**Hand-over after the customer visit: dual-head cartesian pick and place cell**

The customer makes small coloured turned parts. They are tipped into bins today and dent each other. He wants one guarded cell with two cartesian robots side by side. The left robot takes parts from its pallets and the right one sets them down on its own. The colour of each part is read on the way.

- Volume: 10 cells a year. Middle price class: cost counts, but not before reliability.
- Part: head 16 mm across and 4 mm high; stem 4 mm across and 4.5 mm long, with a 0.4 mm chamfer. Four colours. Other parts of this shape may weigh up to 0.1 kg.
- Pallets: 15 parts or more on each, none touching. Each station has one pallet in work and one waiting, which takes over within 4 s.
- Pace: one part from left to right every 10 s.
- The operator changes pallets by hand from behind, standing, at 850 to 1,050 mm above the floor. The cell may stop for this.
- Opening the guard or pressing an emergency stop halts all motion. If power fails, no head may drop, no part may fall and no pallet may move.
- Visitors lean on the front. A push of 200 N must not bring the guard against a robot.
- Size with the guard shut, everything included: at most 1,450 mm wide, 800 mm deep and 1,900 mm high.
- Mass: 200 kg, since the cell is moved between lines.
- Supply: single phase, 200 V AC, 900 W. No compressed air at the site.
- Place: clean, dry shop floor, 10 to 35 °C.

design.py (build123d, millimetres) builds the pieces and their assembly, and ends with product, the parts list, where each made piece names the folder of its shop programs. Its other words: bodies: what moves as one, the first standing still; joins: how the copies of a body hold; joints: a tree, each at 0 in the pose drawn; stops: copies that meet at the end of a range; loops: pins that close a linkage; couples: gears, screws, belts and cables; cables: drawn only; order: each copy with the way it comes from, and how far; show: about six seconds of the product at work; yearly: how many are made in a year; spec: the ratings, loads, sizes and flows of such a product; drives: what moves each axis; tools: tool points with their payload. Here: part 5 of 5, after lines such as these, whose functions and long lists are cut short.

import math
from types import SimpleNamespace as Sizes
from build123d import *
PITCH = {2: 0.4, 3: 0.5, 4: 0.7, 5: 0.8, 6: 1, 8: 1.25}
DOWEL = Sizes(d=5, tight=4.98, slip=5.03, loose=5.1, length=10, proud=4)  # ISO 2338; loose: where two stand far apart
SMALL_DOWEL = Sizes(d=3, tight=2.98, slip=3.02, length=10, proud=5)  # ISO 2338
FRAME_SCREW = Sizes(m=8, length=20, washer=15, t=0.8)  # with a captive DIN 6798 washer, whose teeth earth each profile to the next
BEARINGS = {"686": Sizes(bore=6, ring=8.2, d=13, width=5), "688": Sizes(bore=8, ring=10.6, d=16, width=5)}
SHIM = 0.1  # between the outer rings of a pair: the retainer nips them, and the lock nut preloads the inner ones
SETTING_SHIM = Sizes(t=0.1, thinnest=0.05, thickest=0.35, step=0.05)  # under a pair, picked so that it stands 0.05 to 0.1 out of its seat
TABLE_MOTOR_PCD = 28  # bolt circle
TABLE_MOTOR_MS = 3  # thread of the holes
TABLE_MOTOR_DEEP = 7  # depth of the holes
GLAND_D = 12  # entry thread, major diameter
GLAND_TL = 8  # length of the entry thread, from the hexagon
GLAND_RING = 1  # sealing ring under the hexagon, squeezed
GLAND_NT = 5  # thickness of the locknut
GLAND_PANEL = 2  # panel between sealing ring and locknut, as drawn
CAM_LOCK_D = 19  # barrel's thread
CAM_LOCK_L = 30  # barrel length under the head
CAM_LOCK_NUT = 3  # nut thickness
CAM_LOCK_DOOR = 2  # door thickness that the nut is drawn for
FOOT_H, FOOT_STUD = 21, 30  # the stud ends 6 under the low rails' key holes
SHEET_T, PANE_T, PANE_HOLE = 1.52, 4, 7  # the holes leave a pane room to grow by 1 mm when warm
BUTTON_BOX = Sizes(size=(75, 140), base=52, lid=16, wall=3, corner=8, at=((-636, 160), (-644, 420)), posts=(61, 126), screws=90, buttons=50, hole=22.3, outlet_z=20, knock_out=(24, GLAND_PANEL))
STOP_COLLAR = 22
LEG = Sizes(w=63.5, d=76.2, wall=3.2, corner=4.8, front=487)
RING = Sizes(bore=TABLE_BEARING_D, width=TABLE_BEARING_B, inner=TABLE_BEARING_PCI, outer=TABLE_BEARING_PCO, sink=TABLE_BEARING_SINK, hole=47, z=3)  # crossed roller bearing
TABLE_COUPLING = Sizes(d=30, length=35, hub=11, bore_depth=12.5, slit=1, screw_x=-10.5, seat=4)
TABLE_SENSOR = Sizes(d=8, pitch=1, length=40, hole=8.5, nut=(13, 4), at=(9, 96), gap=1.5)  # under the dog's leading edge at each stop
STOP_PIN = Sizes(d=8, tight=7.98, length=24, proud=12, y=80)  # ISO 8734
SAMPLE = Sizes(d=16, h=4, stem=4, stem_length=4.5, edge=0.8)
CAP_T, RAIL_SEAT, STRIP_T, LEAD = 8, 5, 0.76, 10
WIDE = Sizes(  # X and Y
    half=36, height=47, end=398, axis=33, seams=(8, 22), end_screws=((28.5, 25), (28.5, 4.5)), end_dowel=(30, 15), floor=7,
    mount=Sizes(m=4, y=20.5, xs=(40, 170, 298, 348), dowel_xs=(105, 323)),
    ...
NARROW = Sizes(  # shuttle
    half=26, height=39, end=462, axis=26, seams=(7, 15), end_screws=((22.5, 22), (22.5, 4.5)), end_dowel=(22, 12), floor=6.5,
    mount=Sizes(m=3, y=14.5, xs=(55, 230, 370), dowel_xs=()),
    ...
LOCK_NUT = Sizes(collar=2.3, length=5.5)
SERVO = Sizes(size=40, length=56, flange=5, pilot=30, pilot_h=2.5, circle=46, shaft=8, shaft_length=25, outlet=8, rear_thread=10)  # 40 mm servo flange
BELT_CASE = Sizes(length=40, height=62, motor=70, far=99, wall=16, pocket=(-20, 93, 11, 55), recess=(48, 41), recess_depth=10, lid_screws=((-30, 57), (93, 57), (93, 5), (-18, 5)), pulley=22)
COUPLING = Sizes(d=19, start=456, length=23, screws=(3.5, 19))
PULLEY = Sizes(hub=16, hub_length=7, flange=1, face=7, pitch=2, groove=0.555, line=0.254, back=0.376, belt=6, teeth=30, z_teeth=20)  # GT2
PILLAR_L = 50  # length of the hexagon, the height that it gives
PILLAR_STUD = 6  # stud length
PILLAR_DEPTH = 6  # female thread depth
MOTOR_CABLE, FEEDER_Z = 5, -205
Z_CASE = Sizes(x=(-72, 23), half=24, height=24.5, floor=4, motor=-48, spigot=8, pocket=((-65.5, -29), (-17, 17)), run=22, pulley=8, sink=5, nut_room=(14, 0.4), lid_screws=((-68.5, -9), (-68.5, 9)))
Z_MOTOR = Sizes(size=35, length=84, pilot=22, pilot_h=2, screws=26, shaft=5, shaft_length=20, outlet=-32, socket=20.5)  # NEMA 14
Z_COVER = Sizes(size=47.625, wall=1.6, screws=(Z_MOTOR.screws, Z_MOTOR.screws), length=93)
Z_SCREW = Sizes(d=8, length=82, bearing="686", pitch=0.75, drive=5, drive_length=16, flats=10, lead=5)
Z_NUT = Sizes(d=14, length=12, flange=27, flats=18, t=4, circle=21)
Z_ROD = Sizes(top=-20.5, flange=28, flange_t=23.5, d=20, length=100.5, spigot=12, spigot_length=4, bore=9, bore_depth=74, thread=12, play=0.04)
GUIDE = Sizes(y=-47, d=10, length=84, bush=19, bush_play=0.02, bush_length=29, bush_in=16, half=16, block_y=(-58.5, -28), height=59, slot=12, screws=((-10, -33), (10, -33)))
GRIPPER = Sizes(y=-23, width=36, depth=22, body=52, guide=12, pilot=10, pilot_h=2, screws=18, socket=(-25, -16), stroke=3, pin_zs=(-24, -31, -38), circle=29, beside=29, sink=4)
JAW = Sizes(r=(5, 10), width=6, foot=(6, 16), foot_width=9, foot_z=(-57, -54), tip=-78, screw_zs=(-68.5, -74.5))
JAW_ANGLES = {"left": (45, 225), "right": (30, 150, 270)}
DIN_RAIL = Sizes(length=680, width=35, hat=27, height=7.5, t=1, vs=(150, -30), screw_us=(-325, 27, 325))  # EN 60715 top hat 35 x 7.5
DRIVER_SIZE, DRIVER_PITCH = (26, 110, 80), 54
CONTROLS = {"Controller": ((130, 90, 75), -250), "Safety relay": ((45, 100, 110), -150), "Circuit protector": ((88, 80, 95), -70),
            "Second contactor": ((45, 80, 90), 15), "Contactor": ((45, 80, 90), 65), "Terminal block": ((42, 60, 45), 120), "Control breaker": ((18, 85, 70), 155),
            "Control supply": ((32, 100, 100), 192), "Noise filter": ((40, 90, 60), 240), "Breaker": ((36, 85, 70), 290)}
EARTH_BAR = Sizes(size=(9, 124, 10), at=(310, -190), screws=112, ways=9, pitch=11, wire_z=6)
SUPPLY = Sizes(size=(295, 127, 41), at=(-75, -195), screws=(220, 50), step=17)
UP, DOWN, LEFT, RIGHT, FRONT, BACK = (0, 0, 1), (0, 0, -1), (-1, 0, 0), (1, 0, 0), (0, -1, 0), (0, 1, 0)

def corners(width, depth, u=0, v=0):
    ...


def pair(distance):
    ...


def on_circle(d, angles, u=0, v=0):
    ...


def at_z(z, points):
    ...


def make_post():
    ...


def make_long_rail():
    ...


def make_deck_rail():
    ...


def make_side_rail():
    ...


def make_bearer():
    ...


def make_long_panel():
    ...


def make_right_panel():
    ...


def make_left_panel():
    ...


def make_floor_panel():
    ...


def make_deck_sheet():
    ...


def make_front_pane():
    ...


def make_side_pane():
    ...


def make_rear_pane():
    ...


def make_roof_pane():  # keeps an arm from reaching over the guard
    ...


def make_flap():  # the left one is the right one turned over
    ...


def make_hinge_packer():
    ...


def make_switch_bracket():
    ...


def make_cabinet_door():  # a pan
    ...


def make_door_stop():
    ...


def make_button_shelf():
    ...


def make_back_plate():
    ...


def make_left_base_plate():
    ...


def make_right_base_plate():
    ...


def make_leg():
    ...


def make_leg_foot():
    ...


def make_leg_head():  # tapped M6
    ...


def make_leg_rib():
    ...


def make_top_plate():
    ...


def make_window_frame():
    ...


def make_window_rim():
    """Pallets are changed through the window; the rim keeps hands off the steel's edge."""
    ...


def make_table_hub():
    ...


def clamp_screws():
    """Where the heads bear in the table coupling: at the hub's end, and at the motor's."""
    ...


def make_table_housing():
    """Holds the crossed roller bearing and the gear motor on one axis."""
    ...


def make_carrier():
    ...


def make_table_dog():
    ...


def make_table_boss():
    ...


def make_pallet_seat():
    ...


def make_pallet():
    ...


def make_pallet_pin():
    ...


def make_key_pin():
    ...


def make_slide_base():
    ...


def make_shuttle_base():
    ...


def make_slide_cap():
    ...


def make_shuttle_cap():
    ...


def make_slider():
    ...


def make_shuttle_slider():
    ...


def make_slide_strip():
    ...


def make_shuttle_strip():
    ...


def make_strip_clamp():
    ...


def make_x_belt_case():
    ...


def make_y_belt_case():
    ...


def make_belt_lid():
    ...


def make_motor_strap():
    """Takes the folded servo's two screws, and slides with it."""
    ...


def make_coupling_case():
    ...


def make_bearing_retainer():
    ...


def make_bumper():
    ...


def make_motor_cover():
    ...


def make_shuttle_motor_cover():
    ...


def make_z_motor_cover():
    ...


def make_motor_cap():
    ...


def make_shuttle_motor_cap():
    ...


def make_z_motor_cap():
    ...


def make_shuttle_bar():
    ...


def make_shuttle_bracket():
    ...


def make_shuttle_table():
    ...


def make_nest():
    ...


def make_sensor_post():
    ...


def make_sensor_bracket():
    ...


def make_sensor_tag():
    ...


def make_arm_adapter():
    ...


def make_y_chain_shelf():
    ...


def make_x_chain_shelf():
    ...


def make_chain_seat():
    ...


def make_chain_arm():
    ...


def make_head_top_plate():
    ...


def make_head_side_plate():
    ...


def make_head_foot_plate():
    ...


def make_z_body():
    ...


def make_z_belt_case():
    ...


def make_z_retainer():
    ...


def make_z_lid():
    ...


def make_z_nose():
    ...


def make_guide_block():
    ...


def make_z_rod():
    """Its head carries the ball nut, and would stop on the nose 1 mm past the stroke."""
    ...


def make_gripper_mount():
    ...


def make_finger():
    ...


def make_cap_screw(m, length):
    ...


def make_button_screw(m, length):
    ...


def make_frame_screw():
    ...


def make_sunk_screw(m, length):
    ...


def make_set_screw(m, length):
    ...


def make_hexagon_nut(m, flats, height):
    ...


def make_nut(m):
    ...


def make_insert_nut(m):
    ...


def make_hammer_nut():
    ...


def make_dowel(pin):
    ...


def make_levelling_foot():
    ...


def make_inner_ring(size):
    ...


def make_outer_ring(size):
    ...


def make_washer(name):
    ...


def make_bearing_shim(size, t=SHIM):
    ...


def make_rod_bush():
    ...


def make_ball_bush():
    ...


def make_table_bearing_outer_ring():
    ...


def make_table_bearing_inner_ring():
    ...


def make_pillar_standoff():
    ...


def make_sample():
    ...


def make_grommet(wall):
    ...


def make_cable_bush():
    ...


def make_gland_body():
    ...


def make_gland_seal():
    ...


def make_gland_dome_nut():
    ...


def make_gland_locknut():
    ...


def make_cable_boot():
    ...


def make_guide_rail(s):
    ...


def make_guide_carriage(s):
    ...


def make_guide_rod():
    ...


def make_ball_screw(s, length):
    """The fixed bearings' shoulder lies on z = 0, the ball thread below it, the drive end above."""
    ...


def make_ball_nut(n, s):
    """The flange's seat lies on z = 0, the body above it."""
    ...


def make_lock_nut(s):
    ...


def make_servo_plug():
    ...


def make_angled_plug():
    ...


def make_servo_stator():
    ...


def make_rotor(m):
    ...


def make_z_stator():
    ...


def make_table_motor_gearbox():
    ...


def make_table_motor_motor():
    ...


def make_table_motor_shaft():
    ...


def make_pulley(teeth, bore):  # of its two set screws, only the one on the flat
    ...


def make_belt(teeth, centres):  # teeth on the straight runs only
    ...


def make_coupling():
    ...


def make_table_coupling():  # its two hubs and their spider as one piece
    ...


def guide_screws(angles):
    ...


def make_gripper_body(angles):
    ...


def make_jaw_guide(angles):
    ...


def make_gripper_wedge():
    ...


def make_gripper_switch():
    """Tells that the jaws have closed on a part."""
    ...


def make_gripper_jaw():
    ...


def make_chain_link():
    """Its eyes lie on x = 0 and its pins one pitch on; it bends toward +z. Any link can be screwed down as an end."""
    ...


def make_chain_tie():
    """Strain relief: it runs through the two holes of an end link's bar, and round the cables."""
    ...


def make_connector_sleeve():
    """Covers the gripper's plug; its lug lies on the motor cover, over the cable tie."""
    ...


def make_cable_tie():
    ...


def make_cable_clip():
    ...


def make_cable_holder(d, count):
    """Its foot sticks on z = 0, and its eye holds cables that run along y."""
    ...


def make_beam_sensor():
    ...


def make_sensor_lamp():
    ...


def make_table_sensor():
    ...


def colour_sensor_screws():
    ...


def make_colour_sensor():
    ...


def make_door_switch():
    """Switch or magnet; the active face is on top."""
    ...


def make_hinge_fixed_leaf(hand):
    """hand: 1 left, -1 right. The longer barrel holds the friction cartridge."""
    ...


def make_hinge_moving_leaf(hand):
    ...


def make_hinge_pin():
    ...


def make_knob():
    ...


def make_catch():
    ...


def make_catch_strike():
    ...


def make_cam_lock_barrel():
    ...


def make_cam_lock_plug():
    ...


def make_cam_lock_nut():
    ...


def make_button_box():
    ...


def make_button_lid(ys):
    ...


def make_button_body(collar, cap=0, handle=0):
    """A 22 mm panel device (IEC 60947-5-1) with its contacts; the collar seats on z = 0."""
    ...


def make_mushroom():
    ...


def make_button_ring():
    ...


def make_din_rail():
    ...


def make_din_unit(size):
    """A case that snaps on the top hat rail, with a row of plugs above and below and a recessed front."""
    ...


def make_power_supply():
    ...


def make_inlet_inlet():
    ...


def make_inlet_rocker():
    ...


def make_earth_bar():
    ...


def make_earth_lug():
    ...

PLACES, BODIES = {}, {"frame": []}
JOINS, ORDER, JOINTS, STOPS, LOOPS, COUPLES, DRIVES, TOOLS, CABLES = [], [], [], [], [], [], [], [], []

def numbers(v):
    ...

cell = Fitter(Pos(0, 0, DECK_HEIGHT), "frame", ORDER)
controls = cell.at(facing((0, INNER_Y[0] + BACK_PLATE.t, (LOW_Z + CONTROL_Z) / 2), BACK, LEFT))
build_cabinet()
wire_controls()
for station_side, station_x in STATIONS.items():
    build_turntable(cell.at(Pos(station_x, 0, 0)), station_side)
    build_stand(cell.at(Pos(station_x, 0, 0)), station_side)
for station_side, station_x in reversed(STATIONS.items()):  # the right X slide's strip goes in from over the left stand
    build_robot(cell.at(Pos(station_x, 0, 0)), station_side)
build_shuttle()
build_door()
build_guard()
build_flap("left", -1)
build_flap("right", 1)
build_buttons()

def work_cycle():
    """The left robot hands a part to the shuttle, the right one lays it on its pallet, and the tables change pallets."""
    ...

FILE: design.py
# ---------------------------------------------------------------- Bill of materials
ALUMINIUM, EXTRUDED, SHEET, STEEL, STAINLESS, ACETAL = "aluminium 6061-T6", "aluminium 6063-T6", "aluminium 5052-H32", "mild steel S235", "stainless steel 304", "acetal (POM)"
BRIGHT, BLACK, SLATE, NAVY, CREAM, PALE = "aluminium", "black anodised", "#33363f paint", "#1f2f58 paint", "#c4c6ac paint", "#cdd6cc paint"
MADE = {
    (EXTRUDED, BRIGHT): "Post, Long rail, Deck rail, Side rail, Bearer, Motor cover, Shuttle motor cover, Z motor cover, X chain shelf",
    (SHEET, PALE): "Long panel, Left panel, Right panel, Cabinet door",
    (SHEET, NAVY): "Deck sheet",
    (SHEET, BRIGHT): "Floor panel, Back plate, Belt lid, Z lid, Door stop",
    (ALUMINIUM, PALE): "Left base plate, Right base plate",
    (STEEL, "blackened steel"): "Table dog",
    (STEEL, CREAM): "Leg, Leg foot, Leg head, Leg rib, Window frame",
    (STAINLESS, "stainless steel"): "Slide strip, Shuttle strip, Bearing retainer, Z retainer, Chain arm, Button shelf, Sensor post, Sensor bracket, Switch bracket, Strip clamp, Motor strap",
    ("stainless steel 303", "stainless steel"): "Z rod, Table hub",
    ("free-cutting steel 11SMnPb30", "blackened steel"): "Pallet pin, Key pin",
    ("PC", "clear"): "Front pane, Side pane, Rear pane, Roof pane, Flap",
    ("acrylic", "#8fb4e0 plastic"): "Sensor tag",
    ("rubber NBR", "black rubber"): "Bumper",
    (ACETAL, "#18233c plastic"): "Pallet seat, Nest",
    (ACETAL, "#b4b4ae plastic"): "Finger, Window rim, Hinge packer",
    (ALUMINIUM, BRIGHT): "Y chain shelf, Carrier, Pallet, Table housing, Slide base, Shuttle base, Slider, Shuttle slider, Shuttle table, Z body, Z belt case, Z nose, Z motor cap, Guide block, Gripper mount",
    (ALUMINIUM, BLACK): "Top plate, Table boss, Arm adapter, Chain seat, Head top plate, Head side plate, Head foot plate, Shuttle bracket",
    (ALUMINIUM, SLATE): "Slide cap, X belt case, Y belt case, Motor cap, Shuttle motor cap",
    (ALUMINIUM, NAVY): "Shuttle cap, Coupling case, Shuttle bar"}
PIECES = {name: {"folder": name.lower().replace(" ", "_"), "material": material, "finish": finish} for (material, finish), names in MADE.items() for name in names.split(", ")}
for colour, code in (("Red", "#c8404a"), ("Green", "#5a9c3c"), ("Blue", "#4c9cdc"), ("Purple", "#7c5898")):
    PIECES[f"{colour} sample"] = {"bought": f"{colour.lower()} workpiece, {SAMPLE.d} mm button", "material": ACETAL, "finish": f"{code} plastic", "grams": 1.2, "prop": True}
STANDARDS = {"Cap screw": "ISO4762", "Button screw": "ISO7380", "Countersunk screw": "ISO10642", "Set screw": "ISO4026", "Nut": "ISO4032", "Insert nut": "ISO10511"}
# Screws are of class 10.9. On the slides, heads and tables they go in with medium thread locker, as do the bearings' lock nuts.
# Those of the panes have a nylon patch instead, which does not craze polycarbonate, and get 1.5 N m: 11 MPa under their washers.
for fastener in PLACES:
    family, _, fastener_size = fastener.rpartition(" ")
    if family in STANDARDS:
        PIECES[fastener] = {"bought": f"{STANDARDS[family]} {fastener_size}", "finish": "zinc steel" if fastener_size.startswith("M3") else "blackened steel"}


def threads(points, way, m, depth, male=False, pitch=None):
    return [{"male": male, "d": m, "pitch": pitch or PITCH[m], "from": numbers(p), "to": numbers(Vector(p) + Vector(way) * depth)} for p in points]


def buy(piece, name, material, finish, grams, tapped=None, **more):
    PIECES[piece] = {"bought": name, "material": material, "finish": finish, "grams": grams, **({"threads": tapped} if tapped else {}), **more}

def buy_drive_parts():
    PIECES["Dowel"] = {"bought": f"ISO2338 {DOWEL.d}x{DOWEL.length}"}
    PIECES["Small dowel"] = {"bought": f"ISO2338 {SMALL_DOWEL.d}x{SMALL_DOWEL.length}"}
    buy("Stop pin", f"hardened dowel pin {STOP_PIN.d} m6 x {STOP_PIN.length}, steel, ISO 8734", "hardened steel, 60 HRC", "ground steel", 9.47)
    for size, b in BEARINGS.items():
        buy(f"Shim {size}", f"shim ring {b.d - 2} x {b.d} x {SHIM} for an outer ring", "spring steel", "steel", 0.03)
        buy(f"Setting shim {size}", f"shim ring {b.d - 2} x {b.d}, one of a set {SETTING_SHIM.thinnest} to {SETTING_SHIM.thickest} thick in steps of {SETTING_SHIM.step}", "spring steel", "steel", 0.03)
        PIECES[f"Bearing {size} inner ring"] = PIECES[f"Bearing {size} outer ring"] = {"bought": f"BEARING {size}"}
    for rail, carriage, s, load, grams in (("Guide rail", "Guide carriage", WIDE, 6.37, (403, 92)), ("Shuttle rail", "Shuttle carriage", NARROW, 2.55, (160, 26))):
        name = f"profile rail and carriage miniature {s.rail.size}, long, {s.rail.length} long, {load} kN"
        buy(rail, name, "bearing steel", "ground steel", grams[0])
        buy(carriage, name, "bearing steel", "ground steel", grams[1], threads(at_z(s.rail.top, corners(*s.rail.holes)), DOWN, 3, s.rail.deep))
    for screw, nut, s, lead, length, grams in (("Ball screw", "Ball nut", WIDE.screw, LEAD, WIDE.screw.shoulder - CAP_T, (235, 58)),
                                               ("Shuttle ball screw", "Shuttle ball nut", NARROW.screw, LEAD, NARROW.screw.shoulder - CAP_T, (160, 44)),
                                               ("Z ball screw", "Z ball nut", Z_SCREW, Z_SCREW.lead, Z_SCREW.length, (36, 20))):
        name, b = f"ball screw and nut {s.d} x {lead}, thread {length} long", BEARINGS[s.bearing]
        buy(screw, name, "bearing steel", "bright steel", grams[0], threads([(0, 0, 2 * b.width - 1)], UP, b.bore, LOCK_NUT.length + 1, True, s.pitch))
        buy(nut, name, "bearing steel", "grey steel", grams[1])
        buy(f"Lock nut M{b.bore}", f"bearing lock nut M{b.bore}x{s.pitch} with collar", "steel", "blackened steel", b.bore / 3, threads([(0, 0, 0)], UP, b.bore, LOCK_NUT.length, False, s.pitch))
    servo = "servo motor 40 mm, 24 V 50 W, 0.16 N m, 3000 rpm, with absolute encoder"
    buy("Servo stator", servo, "steel", "black paint", 270, threads(at_z(-SERVO.length, corners(*NARROW.cover.screws)), UP, 3, SERVO.rear_thread))
    buy("Servo rotor", servo, "steel", "steel", 80)
    stepper = "stepper motor NEMA 14, 24 V 1 A, 0.18 N m, with absolute encoder and spring-applied brake"
    buy("Z stator", stepper, "steel", "black paint", 240, threads(at_z(0, corners(*Z_COVER.screws)), DOWN, 3, 4.5) + threads(at_z(-Z_MOTOR.length, corners(*Z_COVER.screws)), UP, 3, 6))
    buy("Z rotor", stepper, "steel", "steel", 50)
    geared = "planetary gear motor 36 mm, 24 V, 60 rpm, 3 N m, with encoder and spring-applied brake"
    buy("Table motor gearbox", geared, "steel and zinc", "steel", 181.7, threads(at_z(0, on_circle(TABLE_MOTOR_PCD, range(45, 360, 90))), DOWN, TABLE_MOTOR_MS, TABLE_MOTOR_DEEP))
    buy("Table motor", geared, "zinc steel", "grey zinc steel", 320)
    buy("Table motor shaft", geared, "steel C45", "steel", 11)
    crossed = "bolted crossed roller bearing 20 x 70 x 12, static 8.35 kN"
    buy("Table bearing outer ring", crossed, "bearing steel", "ground steel", 205)
    buy("Table bearing inner ring", crossed, "bearing steel", "ground steel", 85, threads(at_z(RING.width, on_circle(RING.inner, range(0, 360, 60))), DOWN, 3, RING.width))
    for piece, teeth, bore, grams in (("Screw pulley", PULLEY.teeth, WIDE.screw.drive, 9.4), ("Motor pulley", PULLEY.teeth, SERVO.shaft, 8.4), ("Z pulley", PULLEY.z_teeth, Z_MOTOR.shaft, 6)):
        buy(piece, f"timing pulley GT2, {teeth} teeth, 6 mm belt, bore {bore}", "aluminium 6061", BRIGHT, grams, threads([(bore / 2, 0, PULLEY.hub_length / 2)], RIGHT, 3, (PULLEY.hub - bore) / 2))
    for piece, teeth, centres in (("Belt", PULLEY.teeth, BELT_CASE.motor), ("Z belt", PULLEY.z_teeth, -Z_CASE.motor)):
        buy(piece, f"timing belt round-tooth 2 mm, 6 wide, endless, {2 * (teeth + centres)} long, {teeth + centres} teeth", "rubber", "black rubber", 1.5, flexible=True)
    buy("Coupling", "slit shaft coupling 19 x 23, bores 5 and 8, 0.5 N m", "aluminium 6061", BRIGHT, 14,
        [t for z, d in zip(COUPLING.screws, (NARROW.screw.drive, SERVO.shaft)) for t in threads([(d / 2, 0, z)], RIGHT, 3, (COUPLING.d - d) / 2)])
    buy("Table coupling", "backlash-free jaw coupling 30 x 35, clamp hubs with D-bores 8 and 12, 7.5 N m", "aluminium 6061", BRIGHT, 50,
        threads([(x, -TABLE_COUPLING.slit / 2, z) for x, _, z in clamp_screws()], FRONT, 4, 10))
    buy("Rod bush", "wrapped bush 20 x 23 x 15, PTFE lined", "bronze", "bronze", 11)
    buy("Ball bush", "linear ball bush 10 x 19 x 29", "bearing steel", "bright steel", 30)
    buy("Guide rod", f"linear shaft 10 g6 x {GUIDE.length}, hardened and ground, one end tapped M5", "hardened shaft steel", "chrome", 48, threads([(0, 0, 0)], UP, 5, Z_ROD.thread))
    for kind, grams, angles in zip(("Two", "Three"), (110, 140), JAW_ANGLES.values()):
        name = f"electric gripper, {kind.lower()} jaws, 24 V stepper with encoder and self-locking lead screw, 6 mm, 14 N"
        buy(f"{kind} jaw gripper body", name, "aluminium", BRIGHT, grams, threads([(x, 0, 0) for x in pair(GRIPPER.screws)], DOWN, 3, 7) + threads(at_z(-GRIPPER.body, guide_screws(angles)), UP, 2, 5))
        buy(f"{kind} jaw gripper guide", name, "hardened steel", "grey steel", 40)
        buy(f"{kind} jaw gripper wedge", name, "hardened steel", "steel", 4)
        buy(f"{kind} jaw gripper jaw", name, "hardened steel", "grey steel", 9, threads([(JAW.r[1], 0, z) for z in JAW.screw_zs], LEFT, 3, JAW.r[1] - JAW.r[0]))
    buy("Three jaw gripper switch", name, "aluminium", BRIGHT, 8)


def buy_fittings():
    buy("Levelling foot", f"levelling foot M8 x {FOOT_STUD}, base 40, 200 kg", "zinc steel", "zinc steel", 29, threads([(0, 0, 0)], UP, 8, FOOT_STUD, True))
    buy("Frame screw", "button head screw M8 x 20 with captive toothed washer", "steel", "zinc steel", 11, threads([(0, 0, 0)], DOWN, 8, FRAME_SCREW.length - FRAME_SCREW.t, True))
    buy("Pane washer", "large or penny washer ISO7093 M5, 15 x 1, zinc steel", "zinc steel", "zinc steel", 1.2)
    buy("Contact washer", "toothed contact washer NF E 25-511 M5, 16 x 1.2", "spring steel", "zinc steel", 1.7)  # drawn flat and without its teeth
    buy("Thick washer", "hardened washer DIN 6340 M8, 23 x 4", "steel", "blackened steel", 11)
    buy("Hammer nut", "hammer nut with leaf spring for profile 30, slot 8, M5, steel", "mild steel", "zinc steel", 3.8, threads([(0, 0, 1.6)], DOWN, 5, 5.8))
    buy("Chain link", "cable chain link 42 x 28, pitch 35, radius 50, with fixing holes", "PA6-GF30", "#26282a plastic", 16)
    buy("Pillar", "male-female hexagon standoff M3 x 50 + 6, 5.5 across flats, brass", "brass", "brass", 11.13,
        threads([(0, 0, -0.75)], DOWN, 3, PILLAR_STUD - 0.75, True) + threads([(0, 0, PILLAR_L)], DOWN, 3, PILLAR_DEPTH))
    buy("Grommet", "rubber grommet for a 10 mm hole, 10 x 7, 1.5 mm panel", "rubber", "black rubber", 0.6)
    buy("Leg grommet", "rubber grommet for a 10 mm hole, 10 x 7, 3 mm panel", "rubber", "black rubber", 0.7)
    buy("Cable bush", "snap bush for a 32 mm hole, bore 28, 9.5 mm panel", "PA6", "black plastic", 3)
    buy("Cable boot", "bend relief boot, 6 mm cable, 5 mm wall", "rubber", "black rubber", 2)
    gland = "cable gland M12 x 1.5, cable 3.5 to 7 mm, nylon, IP68"
    buy("Gland body", gland, "PA6", "black plastic", 2, threads([(0, 0, GLAND_RING)], DOWN, GLAND_D, GLAND_TL, True, 1.5))
    buy("Gland seal", gland, "rubber", "black rubber", 0.6)
    buy("Gland dome nut", gland, "PA6", "black plastic", 1.3)
    buy("Gland locknut", gland, "PA6", "black plastic", 1, threads([(0, 0, -GLAND_PANEL)], DOWN, GLAND_D, GLAND_NT, False, 1.5))
    buy("Connector sleeve", "soft cover for an in-line connector, 21 x 68", "rubber", "black rubber", 14)
    buy("Cable tie", "cable tie 3.6 x 300", "PA6", "black plastic", 1.4, flexible=True)
    buy("Chain tie", "cable tie 2.5 x 100", "PA6", "black plastic", 0.3, flexible=True)
    buy("Cable holder", "self-adhesive stand-off clip for two 5 mm cables", "PA6", "black plastic", 0.7)
    buy("Lead holder", "self-adhesive stand-off clip for a 3 mm cable", "PA6", "white plastic", 0.6)
    buy("Cable clip", "P-clip 5 mm, 10 wide, M3", "brass", "brass", 2)
    for piece, hand in (("Hinge", "left"), ("Right hinge", "right")):
        hinge = f"torque hinge 50 x 50, {hand}, 2.5 N m, for M5"  # a level flap weighs on its two with 3.4 N m
        buy(f"{piece} fixed leaf", hinge, "zinc die-cast", "light grey paint", 60.1)
        buy(f"{piece} pin", hinge, "stainless steel 303", "stainless steel", 10.9)
        buy(f"{piece} moving leaf", hinge, "zinc die-cast", "light grey paint", 49.2)
    catch = "magnetic catch 46 x 20 for slotted profile, with strike plate, 4 kg"  # 13 N m about the flap's hinges
    buy("Flap catch", catch, "PA6", "grey plastic", 24)
    buy("Catch strike", catch, "steel", "zinc steel", 7)
    lock = "cam lock 19 x 30, cam 40, 2 keys, keyed alike"
    buy("Lock barrel", lock, "zinc die-cast", "chrome", 28.9, threads([(0, 0, 0)], DOWN, CAM_LOCK_D, CAM_LOCK_L, True, 1))
    buy("Lock core", lock, "zinc die-cast, with a zinc steel cam", "zinc steel", 34.1)
    buy("Lock ring", lock, "zinc steel", "zinc steel", 3.2, threads([(0, 0, -CAM_LOCK_DOOR)], DOWN, CAM_LOCK_D, CAM_LOCK_NUT, False, 1))
    buy("Knob", "mushroom knob 25, M5 insert", "PA6", "black plastic", 9, threads([(0, 0, 0)], UP, 5, 10))


def buy_electrics():
    beam = "through-beam photoelectric sensor 24 V, 7 mm beam, two thresholds, with indicator"
    buy("Beam sensor", beam, "PBT", "#3a3c38 plastic", 20)
    buy("Red lamp", beam, "PC", "#ff4a2a plastic", 0.3)
    buy("Yellow lamp", beam, "PC", "#ffd21e plastic", 0.3)
    buy("Colour sensor", "colour sensor 24 V", "PBT", "#232c4c plastic", 18, threads(colour_sensor_screws(), RIGHT, 3, 8))
    buy("Table sensor", "inductive sensor M8 x 1 x 40, 24 V, 2 mm", "stainless steel 303", "stainless steel", 14, threads([(0, 0, 0)], DOWN, TABLE_SENSOR.d, TABLE_SENSOR.length, True, TABLE_SENSOR.pitch))
    PIECES["Sensor nut"] = {"bought": f"ISO4035 M{TABLE_SENSOR.d}x{TABLE_SENSOR.pitch}", "finish": "zinc steel"}
    buy("Servo plug", "keyed push-pull motor connector 12 mm, straight, 7 A", "PBT", "black plastic", 3)
    buy("Angled plug", "keyed push-pull motor connector 12 mm, angled, 2 A", "PBT", "black plastic", 3)
    buy("Door switch", "coded magnetic safety switch 24 V, two channels", "PBT", "red plastic", 25)
    buy("Door magnet", "coded magnet 60 x 13 x 13", "PBT", "red plastic", 20)
    buy("Button box", "button enclosure 140 x 75, base", "ABS", "#d4d4c4 plastic", 105, threads(at_z(BUTTON_BOX.base, corners(*BUTTON_BOX.posts)), DOWN, 4, 10))
    buy("Stop lid", "button enclosure 140 x 75, lid with one hole", "ABS", "#d4d4c4 plastic", 50)
    buy("Start lid", "button enclosure 140 x 75, lid with two holes", "ABS", "#d4d4c4 plastic", 49)
    stop, neck = "one-piece emergency stop switch for a 22 mm hole, tall collar, latching 40 mm mushroom, 2 NC, 24 V 2 A", threads([(0, 0, -0.5)], DOWN, 22, 13.5, True, 1.5)
    buy("Stop button body", stop, "PA6", "black plastic", 42, neck)
    buy("Stop button head", stop, "PA6", "red plastic", 14)
    buy("Start button", "one-piece start button for a 22 mm hole, 1 NO, 24 V 2 A", "PA6", "black plastic", 32, neck)
    buy("Selector switch", "one-piece selector for a 22 mm hole: manual, auto and a sprung reset, 2 NO, 24 V 2 A", "PA6", "black plastic", 36, neck)
    buy("Button ring", "fixing ring M22x1.5", "PA6", "grey plastic", 4, threads([(0, 0, 0)], UP, 22, 6, False, 1.5))
    buy("Top hat rail", f"top hat rail EN 60715, 35 x 7.5 x {DIN_RAIL.length}", "steel", "zinc steel", 235)
    buy("Servo driver", "servo driver 24 V, 3 A, 9 A peak, with logic and enable inputs, for top hat rail", "PC", "#3c4048 plastic", 230)
    buy("Stepper driver", "closed-loop stepper driver 24 V 2 A with logic and enable inputs and brake output, for top hat rail", "PC", "#50607c plastic", 170)
    buy("Table driver", "DC motor driver with position loop, 24 V 3 A, with logic and enable inputs and brake output, for top hat rail", "PC", "#5c6c5c plastic", 170)
    for piece, name, grams in (("Controller", "programmable controller 24 V, 16 inputs, RS-485", 550),
                               ("Safety relay", "safety relay 24 V, two channels, instant and delayed outputs, feedback loop, monitored reset", 330),
                               ("Contactor", "contactor 24 V DC coil, 40 A DC, with mirror contact", 480),
                               ("Circuit protector", "electronic circuit protector 24 V 40 A, 12 channels of 1 to 6 A, switched on in turn", 380),
                               ("Terminal block", "distribution terminal block, two poles, 57 A", 80), ("Control supply", "power supply 24 V 75 W, 3.2 A", 400),
                               ("Control breaker", "circuit breaker, one pole, 24 V 3 A", 110), ("Noise filter", "mains filter 250 V 10 A", 210), ("Breaker", "circuit breaker, two poles, 250 V 6 A", 230)):
        buy(piece, name + ", for top hat rail", "PC", "yellow plastic" if piece == "Safety relay" else "light grey plastic", grams)
    buy("Power supply", "enclosed power supply 24 V 960 W, 40 A, 295 x 127 x 41", "aluminium", BRIGHT, 1950, threads(at_z(0, corners(*SUPPLY.screws)), UP, 4, 4))
    inlet = "IEC appliance inlet with switch and fuse, C14, 10 A, screwed"  # with a T 6.3 A fuse; the links between its tabs are left out
    buy("Mains inlet", inlet, "PA6", "black plastic", 28)
    buy("Inlet rocker", inlet, "PC", "red plastic", 1.5)
    buy("Earth lug", "ring terminal M5, 1.5 mm2", "copper", "tin", 1)
    buy("Earth bar", f"earth terminal bar, {EARTH_BAR.ways} ways", "brass", "brass", 85)


buy_drive_parts()
buy_fittings()
buy_electrics()


def copies(piece, shape):
    return [place * shape for place in PLACES[piece]]


if __name__ == "__main__":
    assembly = Compound(children=[
        *copies("Post", make_post()),  # Post
        *copies("Long rail", make_long_rail()),  # Long rail
        *copies("Side rail", make_side_rail()),  # Side rail
        *copies("Floor panel", make_floor_panel()),  # Floor panel
        *copies("Back plate", make_back_plate()),  # Back plate
        *copies("Bearer", make_bearer()),  # Bearer
        *copies("Deck rail", make_deck_rail()),  # Deck rail
        *copies("Deck sheet", make_deck_sheet()),  # Deck sheet
        *copies("Table housing", make_table_housing()),  # Table housing
        *copies("Left base plate", make_left_base_plate()),  # Left base plate
        *copies("Table hub", make_table_hub()),  # Table hub
        *copies("Carrier", make_carrier()),  # Carrier
        *copies("Pallet pin", make_pallet_pin()),  # Pallet pin
        *copies("Key pin", make_key_pin()),  # Key pin
        *copies("Table dog", make_table_dog()),  # Table dog
        *copies("Table boss", make_table_boss()),  # Table boss
        *copies("Pallet seat", make_pallet_seat()),  # Pallet seat
        *copies("Pallet", make_pallet()),  # Pallet
        *copies("Leg foot", make_leg_foot()),  # Leg foot
        *copies("Leg", make_leg()),  # Leg
        *copies("Leg head", make_leg_head()),  # Leg head
        *copies("Leg rib", make_leg_rib()),  # Leg rib
        *copies("Top plate", make_top_plate()),  # Top plate
        *copies("X chain shelf", make_x_chain_shelf()),  # X chain shelf
        *copies("Window frame", make_window_frame()),  # Window frame
        *copies("Window rim", make_window_rim()),  # Window rim
        *copies("Slide base", make_slide_base()),  # Slide base
        *copies("Slider", make_slider()),  # Slider
        *copies("X belt case", make_x_belt_case()),  # X belt case
        *copies("Bearing retainer", make_bearing_retainer()),  # Bearing retainer
        *copies("Bumper", make_bumper()),  # Bumper
        *copies("Slide cap", make_slide_cap()),  # Slide cap
        *copies("Belt lid", make_belt_lid()),  # Belt lid
        *copies("Motor cover", make_motor_cover()),  # Motor cover
        *copies("Motor cap", make_motor_cap()),  # Motor cap
        *copies("Slide strip", make_slide_strip()),  # Slide strip
        *copies("Strip clamp", make_strip_clamp()),  # Strip clamp
        *copies("Motor strap", make_motor_strap()),  # Motor strap
        *copies("Arm adapter", make_arm_adapter()),  # Arm adapter
        *copies("Y chain shelf", make_y_chain_shelf()),  # Y chain shelf
        *copies("Y belt case", make_y_belt_case()),  # Y belt case
        *copies("Chain seat", make_chain_seat()),  # Chain seat
        *copies("Head top plate", make_head_top_plate()),  # Head top plate
        *copies("Z belt case", make_z_belt_case()),  # Z belt case
        *copies("Z retainer", make_z_retainer()),  # Z retainer
        *copies("Z body", make_z_body()),  # Z body
        *copies("Z rod", make_z_rod()),  # Z rod
        *copies("Z lid", make_z_lid()),  # Z lid
        *copies("Z motor cover", make_z_motor_cover()),  # Z motor cover
        *copies("Z motor cap", make_z_motor_cap()),  # Z motor cap
        *copies("Z nose", make_z_nose()),  # Z nose
        *copies("Guide block", make_guide_block()),  # Guide block
        *copies("Gripper mount", make_gripper_mount()),  # Gripper mount
        *copies("Finger", make_finger()),  # Finger
        *copies("Head side plate", make_head_side_plate()),  # Head side plate
        *copies("Head foot plate", make_head_foot_plate()),  # Head foot plate
        *copies("Chain arm", make_chain_arm()),  # Chain arm
        *copies("Right base plate", make_right_base_plate()),  # Right base plate
        *copies("Shuttle bar", make_shuttle_bar()),  # Shuttle bar
        *copies("Shuttle base", make_shuttle_base()),  # Shuttle base
        *copies("Shuttle bracket", make_shuttle_bracket()),  # Shuttle bracket
        *copies("Shuttle slider", make_shuttle_slider()),  # Shuttle slider
        *copies("Coupling case", make_coupling_case()),  # Coupling case
        *copies("Shuttle cap", make_shuttle_cap()),  # Shuttle cap
        *copies("Shuttle motor cover", make_shuttle_motor_cover()),  # Shuttle motor cover
        *copies("Shuttle motor cap", make_shuttle_motor_cap()),  # Shuttle motor cap
        *copies("Shuttle strip", make_shuttle_strip()),  # Shuttle strip
        *copies("Shuttle table", make_shuttle_table()),  # Shuttle table
        *copies("Nest", make_nest()),  # Nest
        *copies("Sensor post", make_sensor_post()),  # Sensor post
        *copies("Sensor bracket", make_sensor_bracket()),  # Sensor bracket
        *copies("Sensor tag", make_sensor_tag()),  # Sensor tag
        *copies("Roof pane", make_roof_pane()),  # Roof pane
        *copies("Long panel", make_long_panel()),  # Long panel
        *copies("Front pane", make_front_pane()),  # Front pane
        *copies("Rear pane", make_rear_pane()),  # Rear pane
        *copies("Left panel", make_left_panel()),  # Left panel
        *copies("Right panel", make_right_panel()),  # Right panel
        *copies("Side pane", make_side_pane()),  # Side pane
        *copies("Flap", make_flap()),  # Flap
        *copies("Hinge packer", make_hinge_packer()),  # Hinge packer
        *copies("Switch bracket", make_switch_bracket()),  # Switch bracket
        *copies("Cabinet door", make_cabinet_door()),  # Cabinet door
        *copies("Door stop", make_door_stop()),  # Door stop
        *copies("Button shelf", make_button_shelf()),  # Button shelf
        *copies("Levelling foot", make_levelling_foot()),  # Levelling foot
        *copies("Hammer nut", make_hammer_nut()),  # Hammer nut
        *copies("Frame screw", make_frame_screw()),  # Frame screw
        *copies("Pane washer", make_washer("Pane washer")),  # Pane washer
        *copies("Contact washer", make_washer("Contact washer")),  # Contact washer
        *copies("Thick washer", make_washer("Thick washer")),  # Thick washer
        *copies("Earth lug", make_earth_lug()),  # Earth lug
        *copies("Top hat rail", make_din_rail()),  # Top hat rail
        *copies("Earth bar", make_earth_bar()),  # Earth bar
        *copies("Power supply", make_power_supply()),  # Power supply
        *copies("Servo driver", make_din_unit(DRIVER_SIZE)),  # Servo driver
        *copies("Stepper driver", make_din_unit(DRIVER_SIZE)),  # Stepper driver
        *copies("Table driver", make_din_unit(DRIVER_SIZE)),  # Table driver
        *copies("Controller", make_din_unit(CONTROLS["Controller"][0])),  # Controller
        *copies("Safety relay", make_din_unit(CONTROLS["Safety relay"][0])),  # Safety relay
        *copies("Contactor", make_din_unit(CONTROLS["Contactor"][0])),  # Contactor
        *copies("Circuit protector", make_din_unit(CONTROLS["Circuit protector"][0])),  # Circuit protector
        *copies("Control supply", make_din_unit(CONTROLS["Control supply"][0])),  # Control supply
        *copies("Control breaker", make_din_unit(CONTROLS["Control breaker"][0])),  # Control breaker
        *copies("Terminal block", make_din_unit(CONTROLS["Terminal block"][0])),  # Terminal block
        *copies("Noise filter", make_din_unit(CONTROLS["Noise filter"][0])),  # Noise filter
        *copies("Breaker", make_din_unit(CONTROLS["Breaker"][0])),  # Breaker
        *copies("Grommet", make_grommet(SHEET_T)),  # Grommet
        *copies("Table motor gearbox", make_table_motor_gearbox()),  # Table motor gearbox
        *copies("Table motor", make_table_motor_motor()),  # Table motor
        *copies("Table motor shaft", make_table_motor_shaft()),  # Table motor shaft
        *copies("Stop pin", make_dowel(STOP_PIN)),  # Stop pin
        *copies("Table coupling", make_table_coupling()),  # Table coupling
        *copies("Table sensor", make_table_sensor()),  # Table sensor
        *copies("Sensor nut", make_hexagon_nut(TABLE_SENSOR.d, *TABLE_SENSOR.nut)),  # Sensor nut
        *copies("Table bearing outer ring", make_table_bearing_outer_ring()),  # Table bearing outer ring
        *copies("Table bearing inner ring", make_table_bearing_inner_ring()),  # Table bearing inner ring
        *copies("Purple sample", make_sample()),  # Purple sample
        *copies("Green sample", make_sample()),  # Green sample
        *copies("Blue sample", make_sample()),  # Blue sample
        *copies("Red sample", make_sample()),  # Red sample
        *copies("Leg grommet", make_grommet(LEG.wall)),  # Leg grommet
        *copies("Beam sensor", make_beam_sensor()),  # Beam sensor
        *copies("Red lamp", make_sensor_lamp()),  # Red lamp
        *copies("Yellow lamp", make_sensor_lamp()),  # Yellow lamp
        *copies("Dowel", make_dowel(DOWEL)),  # Dowel
        *copies("Small dowel", make_dowel(SMALL_DOWEL)),  # Small dowel
        *copies("Cable bush", make_cable_bush()),  # Cable bush
        *copies("Guide rail", make_guide_rail(WIDE)),  # Guide rail
        *copies("Guide carriage", make_guide_carriage(WIDE)),  # Guide carriage
        *copies("Ball nut", make_ball_nut(WIDE.nut, WIDE.screw)),  # Ball nut
        *copies("Ball screw", make_ball_screw(WIDE.screw, WIDE.screw.shoulder - CAP_T)),  # Ball screw
        *copies("Bearing 686 outer ring", make_outer_ring("686")),  # Bearing 686 outer ring
        *copies("Bearing 686 inner ring", make_inner_ring("686")),  # Bearing 686 inner ring
        *copies("Bearing 688 outer ring", make_outer_ring("688")),  # Bearing 688 outer ring
        *copies("Bearing 688 inner ring", make_inner_ring("688")),  # Bearing 688 inner ring
        *copies("Shim 688", make_bearing_shim("688")),  # Shim 688
        *copies("Setting shim 688", make_bearing_shim("688", SETTING_SHIM.t)),  # Setting shim 688
        *copies("Lock nut M8", make_lock_nut(WIDE.screw)),  # Lock nut M8
        *copies("Pillar", make_pillar_standoff()),  # Pillar
        *copies("Servo stator", make_servo_stator()),  # Servo stator
        *copies("Servo rotor", make_rotor(SERVO)),  # Servo rotor
        *copies("Servo plug", make_servo_plug()),  # Servo plug
        *copies("Screw pulley", make_pulley(PULLEY.teeth, WIDE.screw.drive)),  # Screw pulley
        *copies("Motor pulley", make_pulley(PULLEY.teeth, SERVO.shaft)),  # Motor pulley
        *copies("Belt", make_belt(PULLEY.teeth, BELT_CASE.motor)),  # Belt
        *copies("Cable boot", make_cable_boot()),  # Cable boot
        *copies("Shim 686", make_bearing_shim("686")),  # Shim 686
        *copies("Setting shim 686", make_bearing_shim("686", SETTING_SHIM.t)),  # Setting shim 686
        *copies("Z ball nut", make_ball_nut(Z_NUT, Z_SCREW)),  # Z ball nut
        *copies("Z ball screw", make_ball_screw(Z_SCREW, Z_SCREW.length)),  # Z ball screw
        *copies("Lock nut M6", make_lock_nut(Z_SCREW)),  # Lock nut M6
        *copies("Z stator", make_z_stator()),  # Z stator
        *copies("Z rotor", make_rotor(Z_MOTOR)),  # Z rotor
        *copies("Angled plug", make_angled_plug()),  # Angled plug
        *copies("Z pulley", make_pulley(PULLEY.z_teeth, Z_MOTOR.shaft)),  # Z pulley
        *copies("Z belt", make_belt(PULLEY.z_teeth, -Z_CASE.motor)),  # Z belt
        *copies("Rod bush", make_rod_bush()),  # Rod bush
        *copies("Ball bush", make_ball_bush()),  # Ball bush
        *copies("Two jaw gripper body", make_gripper_body(JAW_ANGLES["left"])),  # Two jaw gripper body
        *copies("Two jaw gripper guide", make_jaw_guide(JAW_ANGLES["left"])),  # Two jaw gripper guide
        *copies("Two jaw gripper wedge", make_gripper_wedge()),  # Two jaw gripper wedge
        *copies("Two jaw gripper jaw", make_gripper_jaw()),  # Two jaw gripper jaw
        *copies("Guide rod", make_guide_rod()),  # Guide rod
        *copies("Chain link", make_chain_link()),  # Chain link
        *copies("Chain tie", make_chain_tie()),  # Chain tie
        *copies("Cable clip", make_cable_clip()),  # Cable clip
        *copies("Cable holder", make_cable_holder(MOTOR_CABLE, 2)),  # Cable holder
        *copies("Lead holder", make_cable_holder(3, 1)),  # Lead holder
        *copies("Connector sleeve", make_connector_sleeve()),  # Connector sleeve
        *copies("Cable tie", make_cable_tie()),  # Cable tie
        *copies("Three jaw gripper body", make_gripper_body(JAW_ANGLES["right"])),  # Three jaw gripper body
        *copies("Three jaw gripper guide", make_jaw_guide(JAW_ANGLES["right"])),  # Three jaw gripper guide
        *copies("Three jaw gripper wedge", make_gripper_wedge()),  # Three jaw gripper wedge
        *copies("Three jaw gripper jaw", make_gripper_jaw()),  # Three jaw gripper jaw
        *copies("Three jaw gripper switch", make_gripper_switch()),  # Three jaw gripper switch
        *copies("Shuttle rail", make_guide_rail(NARROW)),  # Shuttle rail
        *copies("Shuttle carriage", make_guide_carriage(NARROW)),  # Shuttle carriage
        *copies("Shuttle ball nut", make_ball_nut(NARROW.nut, NARROW.screw)),  # Shuttle ball nut
        *copies("Shuttle ball screw", make_ball_screw(NARROW.screw, NARROW.screw.shoulder - CAP_T)),  # Shuttle ball screw
        *copies("Coupling", make_coupling()),  # Coupling
        *copies("Colour sensor", make_colour_sensor()),  # Colour sensor
        *copies("Door switch", make_door_switch()),  # Door switch
        *copies("Mains inlet", make_inlet_inlet()),  # Mains inlet
        *copies("Inlet rocker", make_inlet_rocker()),  # Inlet rocker
        *copies("Gland body", make_gland_body()),  # Gland body
        *copies("Gland seal", make_gland_seal()),  # Gland seal
        *copies("Gland dome nut", make_gland_dome_nut()),  # Gland dome nut
        *copies("Gland locknut", make_gland_locknut()),  # Gland locknut
        *copies("Hinge moving leaf", make_hinge_moving_leaf(1)),  # Hinge moving leaf
        *copies("Hinge pin", make_hinge_pin()),  # Hinge pin
        *copies("Hinge fixed leaf", make_hinge_fixed_leaf(1)),  # Hinge fixed leaf
        *copies("Right hinge moving leaf", make_hinge_moving_leaf(-1)),  # Right hinge moving leaf
        *copies("Right hinge pin", make_hinge_pin()),  # Right hinge pin
        *copies("Right hinge fixed leaf", make_hinge_fixed_leaf(-1)),  # Right hinge fixed leaf
        *copies("Flap catch", make_catch()),  # Flap catch
        *copies("Catch strike", make_catch_strike()),  # Catch strike
        *copies("Lock barrel", make_cam_lock_barrel()),  # Lock barrel
        *copies("Lock core", make_cam_lock_plug()),  # Lock core
        *copies("Lock ring", make_cam_lock_nut()),  # Lock ring
        *copies("Knob", make_knob()),  # Knob
        *copies("Door magnet", make_door_switch()),  # Door magnet
        *copies("Button box", make_button_box()),  # Button box
        *copies("Stop lid", make_button_lid([0])),  # Stop lid
        *copies("Stop button body", make_button_body(STOP_COLLAR)),  # Stop button body
        *copies("Stop button head", make_mushroom()),  # Stop button head
        *copies("Button ring", make_button_ring()),  # Button ring
        *copies("Start lid", make_button_lid(pair(BUTTON_BOX.buttons))),  # Start lid
        *copies("Start button", make_button_body(11, cap=1)),  # Start button
        *copies("Selector switch", make_button_body(11, handle=15)),  # Selector switch
        *copies("Cap screw M2x12", make_cap_screw(2, 12)),  # Cap screw M2x12
        *copies("Cap screw M3x8", make_cap_screw(3, 8)),  # Cap screw M3x8
        *copies("Cap screw M3x10", make_cap_screw(3, 10)),  # Cap screw M3x10
        *copies("Cap screw M3x12", make_cap_screw(3, 12)),  # Cap screw M3x12
        *copies("Cap screw M3x16", make_cap_screw(3, 16)),  # Cap screw M3x16
        *copies("Cap screw M3x20", make_cap_screw(3, 20)),  # Cap screw M3x20
        *copies("Cap screw M3x25", make_cap_screw(3, 25)),  # Cap screw M3x25
        *copies("Cap screw M3x30", make_cap_screw(3, 30)),  # Cap screw M3x30
        *copies("Cap screw M4x10", make_cap_screw(4, 10)),  # Cap screw M4x10
        *copies("Cap screw M4x12", make_cap_screw(4, 12)),  # Cap screw M4x12
        *copies("Cap screw M4x16", make_cap_screw(4, 16)),  # Cap screw M4x16
        *copies("Cap screw M4x18", make_cap_screw(4, 18)),  # Cap screw M4x18
        *copies("Cap screw M4x20", make_cap_screw(4, 20)),  # Cap screw M4x20
        *copies("Cap screw M4x45", make_cap_screw(4, 45)),  # Cap screw M4x45
        *copies("Cap screw M5x20", make_cap_screw(5, 20)),  # Cap screw M5x20
        *copies("Cap screw M8x25", make_cap_screw(8, 25)),  # Cap screw M8x25
        *copies("Cap screw M8x45", make_cap_screw(8, 45)),  # Cap screw M8x45
        *copies("Button screw M3x5", make_button_screw(3, 5)),  # Button screw M3x5
        *copies("Button screw M3x6", make_button_screw(3, 6)),  # Button screw M3x6
        *copies("Button screw M3x8", make_button_screw(3, 8)),  # Button screw M3x8
        *copies("Button screw M3x10", make_button_screw(3, 10)),  # Button screw M3x10
        *copies("Button screw M4x6", make_button_screw(4, 6)),  # Button screw M4x6
        *copies("Button screw M4x8", make_button_screw(4, 8)),  # Button screw M4x8
        *copies("Button screw M4x12", make_button_screw(4, 12)),  # Button screw M4x12
        *copies("Button screw M5x8", make_button_screw(5, 8)),  # Button screw M5x8
        *copies("Button screw M5x10", make_button_screw(5, 10)),  # Button screw M5x10
        *copies("Button screw M5x12", make_button_screw(5, 12)),  # Button screw M5x12
        *copies("Button screw M5x16", make_button_screw(5, 16)),  # Button screw M5x16
        *copies("Button screw M5x20", make_button_screw(5, 20)),  # Button screw M5x20
        *copies("Button screw M5x25", make_button_screw(5, 25)),  # Button screw M5x25
        *copies("Countersunk screw M3x6", make_sunk_screw(3, 6)),  # Countersunk screw M3x6
        *copies("Countersunk screw M3x8", make_sunk_screw(3, 8)),  # Countersunk screw M3x8
        *copies("Countersunk screw M4x12", make_sunk_screw(4, 12)),  # Countersunk screw M4x12
        *copies("Countersunk screw M4x16", make_sunk_screw(4, 16)),  # Countersunk screw M4x16
        *copies("Countersunk screw M5x12", make_sunk_screw(5, 12)),  # Countersunk screw M5x12
        *copies("Countersunk screw M5x16", make_sunk_screw(5, 16)),  # Countersunk screw M5x16
        *copies("Countersunk screw M5x20", make_sunk_screw(5, 20)),  # Countersunk screw M5x20
        *copies("Countersunk screw M5x25", make_sunk_screw(5, 25)),  # Countersunk screw M5x25
        *copies("Countersunk screw M6x16", make_sunk_screw(6, 16)),  # Countersunk screw M6x16
        *copies("Set screw M3x4", make_set_screw(3, 4)),  # Set screw M3x4
        *copies("Nut M3", make_nut(3)),  # Nut M3
        *copies("Nut M4", make_nut(4)),  # Nut M4
        *copies("Nut M5", make_nut(5)),  # Nut M5
        *copies("Nut M8", make_nut(8)),  # Nut M8
        *copies("Insert nut M4", make_insert_nut(4)),  # Insert nut M4
        *copies("Insert nut M5", make_insert_nut(5)),  # Insert nut M5
    ])

product = {
    "name": "Twin cartesian palletizer",
    "yearly": 10,
    "pieces": PIECES,
    "bodies": BODIES,
    "joins": JOINS,
    "joints": JOINTS,
    "stops": STOPS,
    "loops": LOOPS,
    "couples": COUPLES,
    "drives": DRIVES,
    "tools": TOOLS,
    #   200 V AC, 4.5 A: fused and switched inlet > breaker > filter > both supplies, three cores. A second earth wire goes to the bar on the
    #     back plate, and from there one to each of the three panels, the floor, the door, the frame and both base plates.
    #   24 V for the controls, 3.2 A, never cut by a stop: control supply > 3 A breaker > controller (0.6 A with its sensors), safety relay
    #     (0.6 A with both coils) and, through the relay's terminals, every driver's logic and encoder (0.9 A). So no axis loses its position.
    #   24 V for the drives, 40 A, loaded with 21 A (30.5 A peak): power supply > terminal block > two contactors in series > circuit protector,
    #     in 6 mm2. Its channels come on in turn and limit the inrush; each feeds one driver in 1 mm2, and is set to 6 A (servos) or 2 A.
    # Loads. Each has one flex-rated cable for winding, encoder and brake, from the plug on top of its own driver:
    #   X and Y servos, 3 A (4.7 A peak): servo drivers, up the right leg of their stand; Y on through the X chain.
    #   Shuttle servo, 3 A (4.7 A peak): servo driver, up in front of the right base plate.
    #   Z steppers, 1 A, with brakes, 0.2 A, and grippers, 0.6 A, the right one with its switch: stepper drivers, up the right leg and through both chains.
    #   Table motors, 1 A (1.5 A peak), with brakes, 0.2 A: table drivers, straight up to their plugs under the deck.
    # Inputs. Four beam sensors (through the legs), four table sensors and the colour sensor go to the controller, which commands the drivers
    # over one bus; start and mode reach it through the relay's terminals. After the mains was off, only tables and grippers seek their stops.
    # Stop. The stop button and both flaps' switches lie in series, in two channels, on the safety relay. It takes away all drivers' enable at
    # once, so that they brake, and drops both contactors 0.2 s later: Z and table brakes close, and the grippers' screws lock themselves.
    # The selector's reset contact goes straight to the relay, which resets only if both contactors' mirror contacts have closed.
    "cables": CABLES,
    "order": ORDER,
    "show": work_cycle(),
    "spec": {"grams": 200000, "volts": 200, "watts": 900},
}
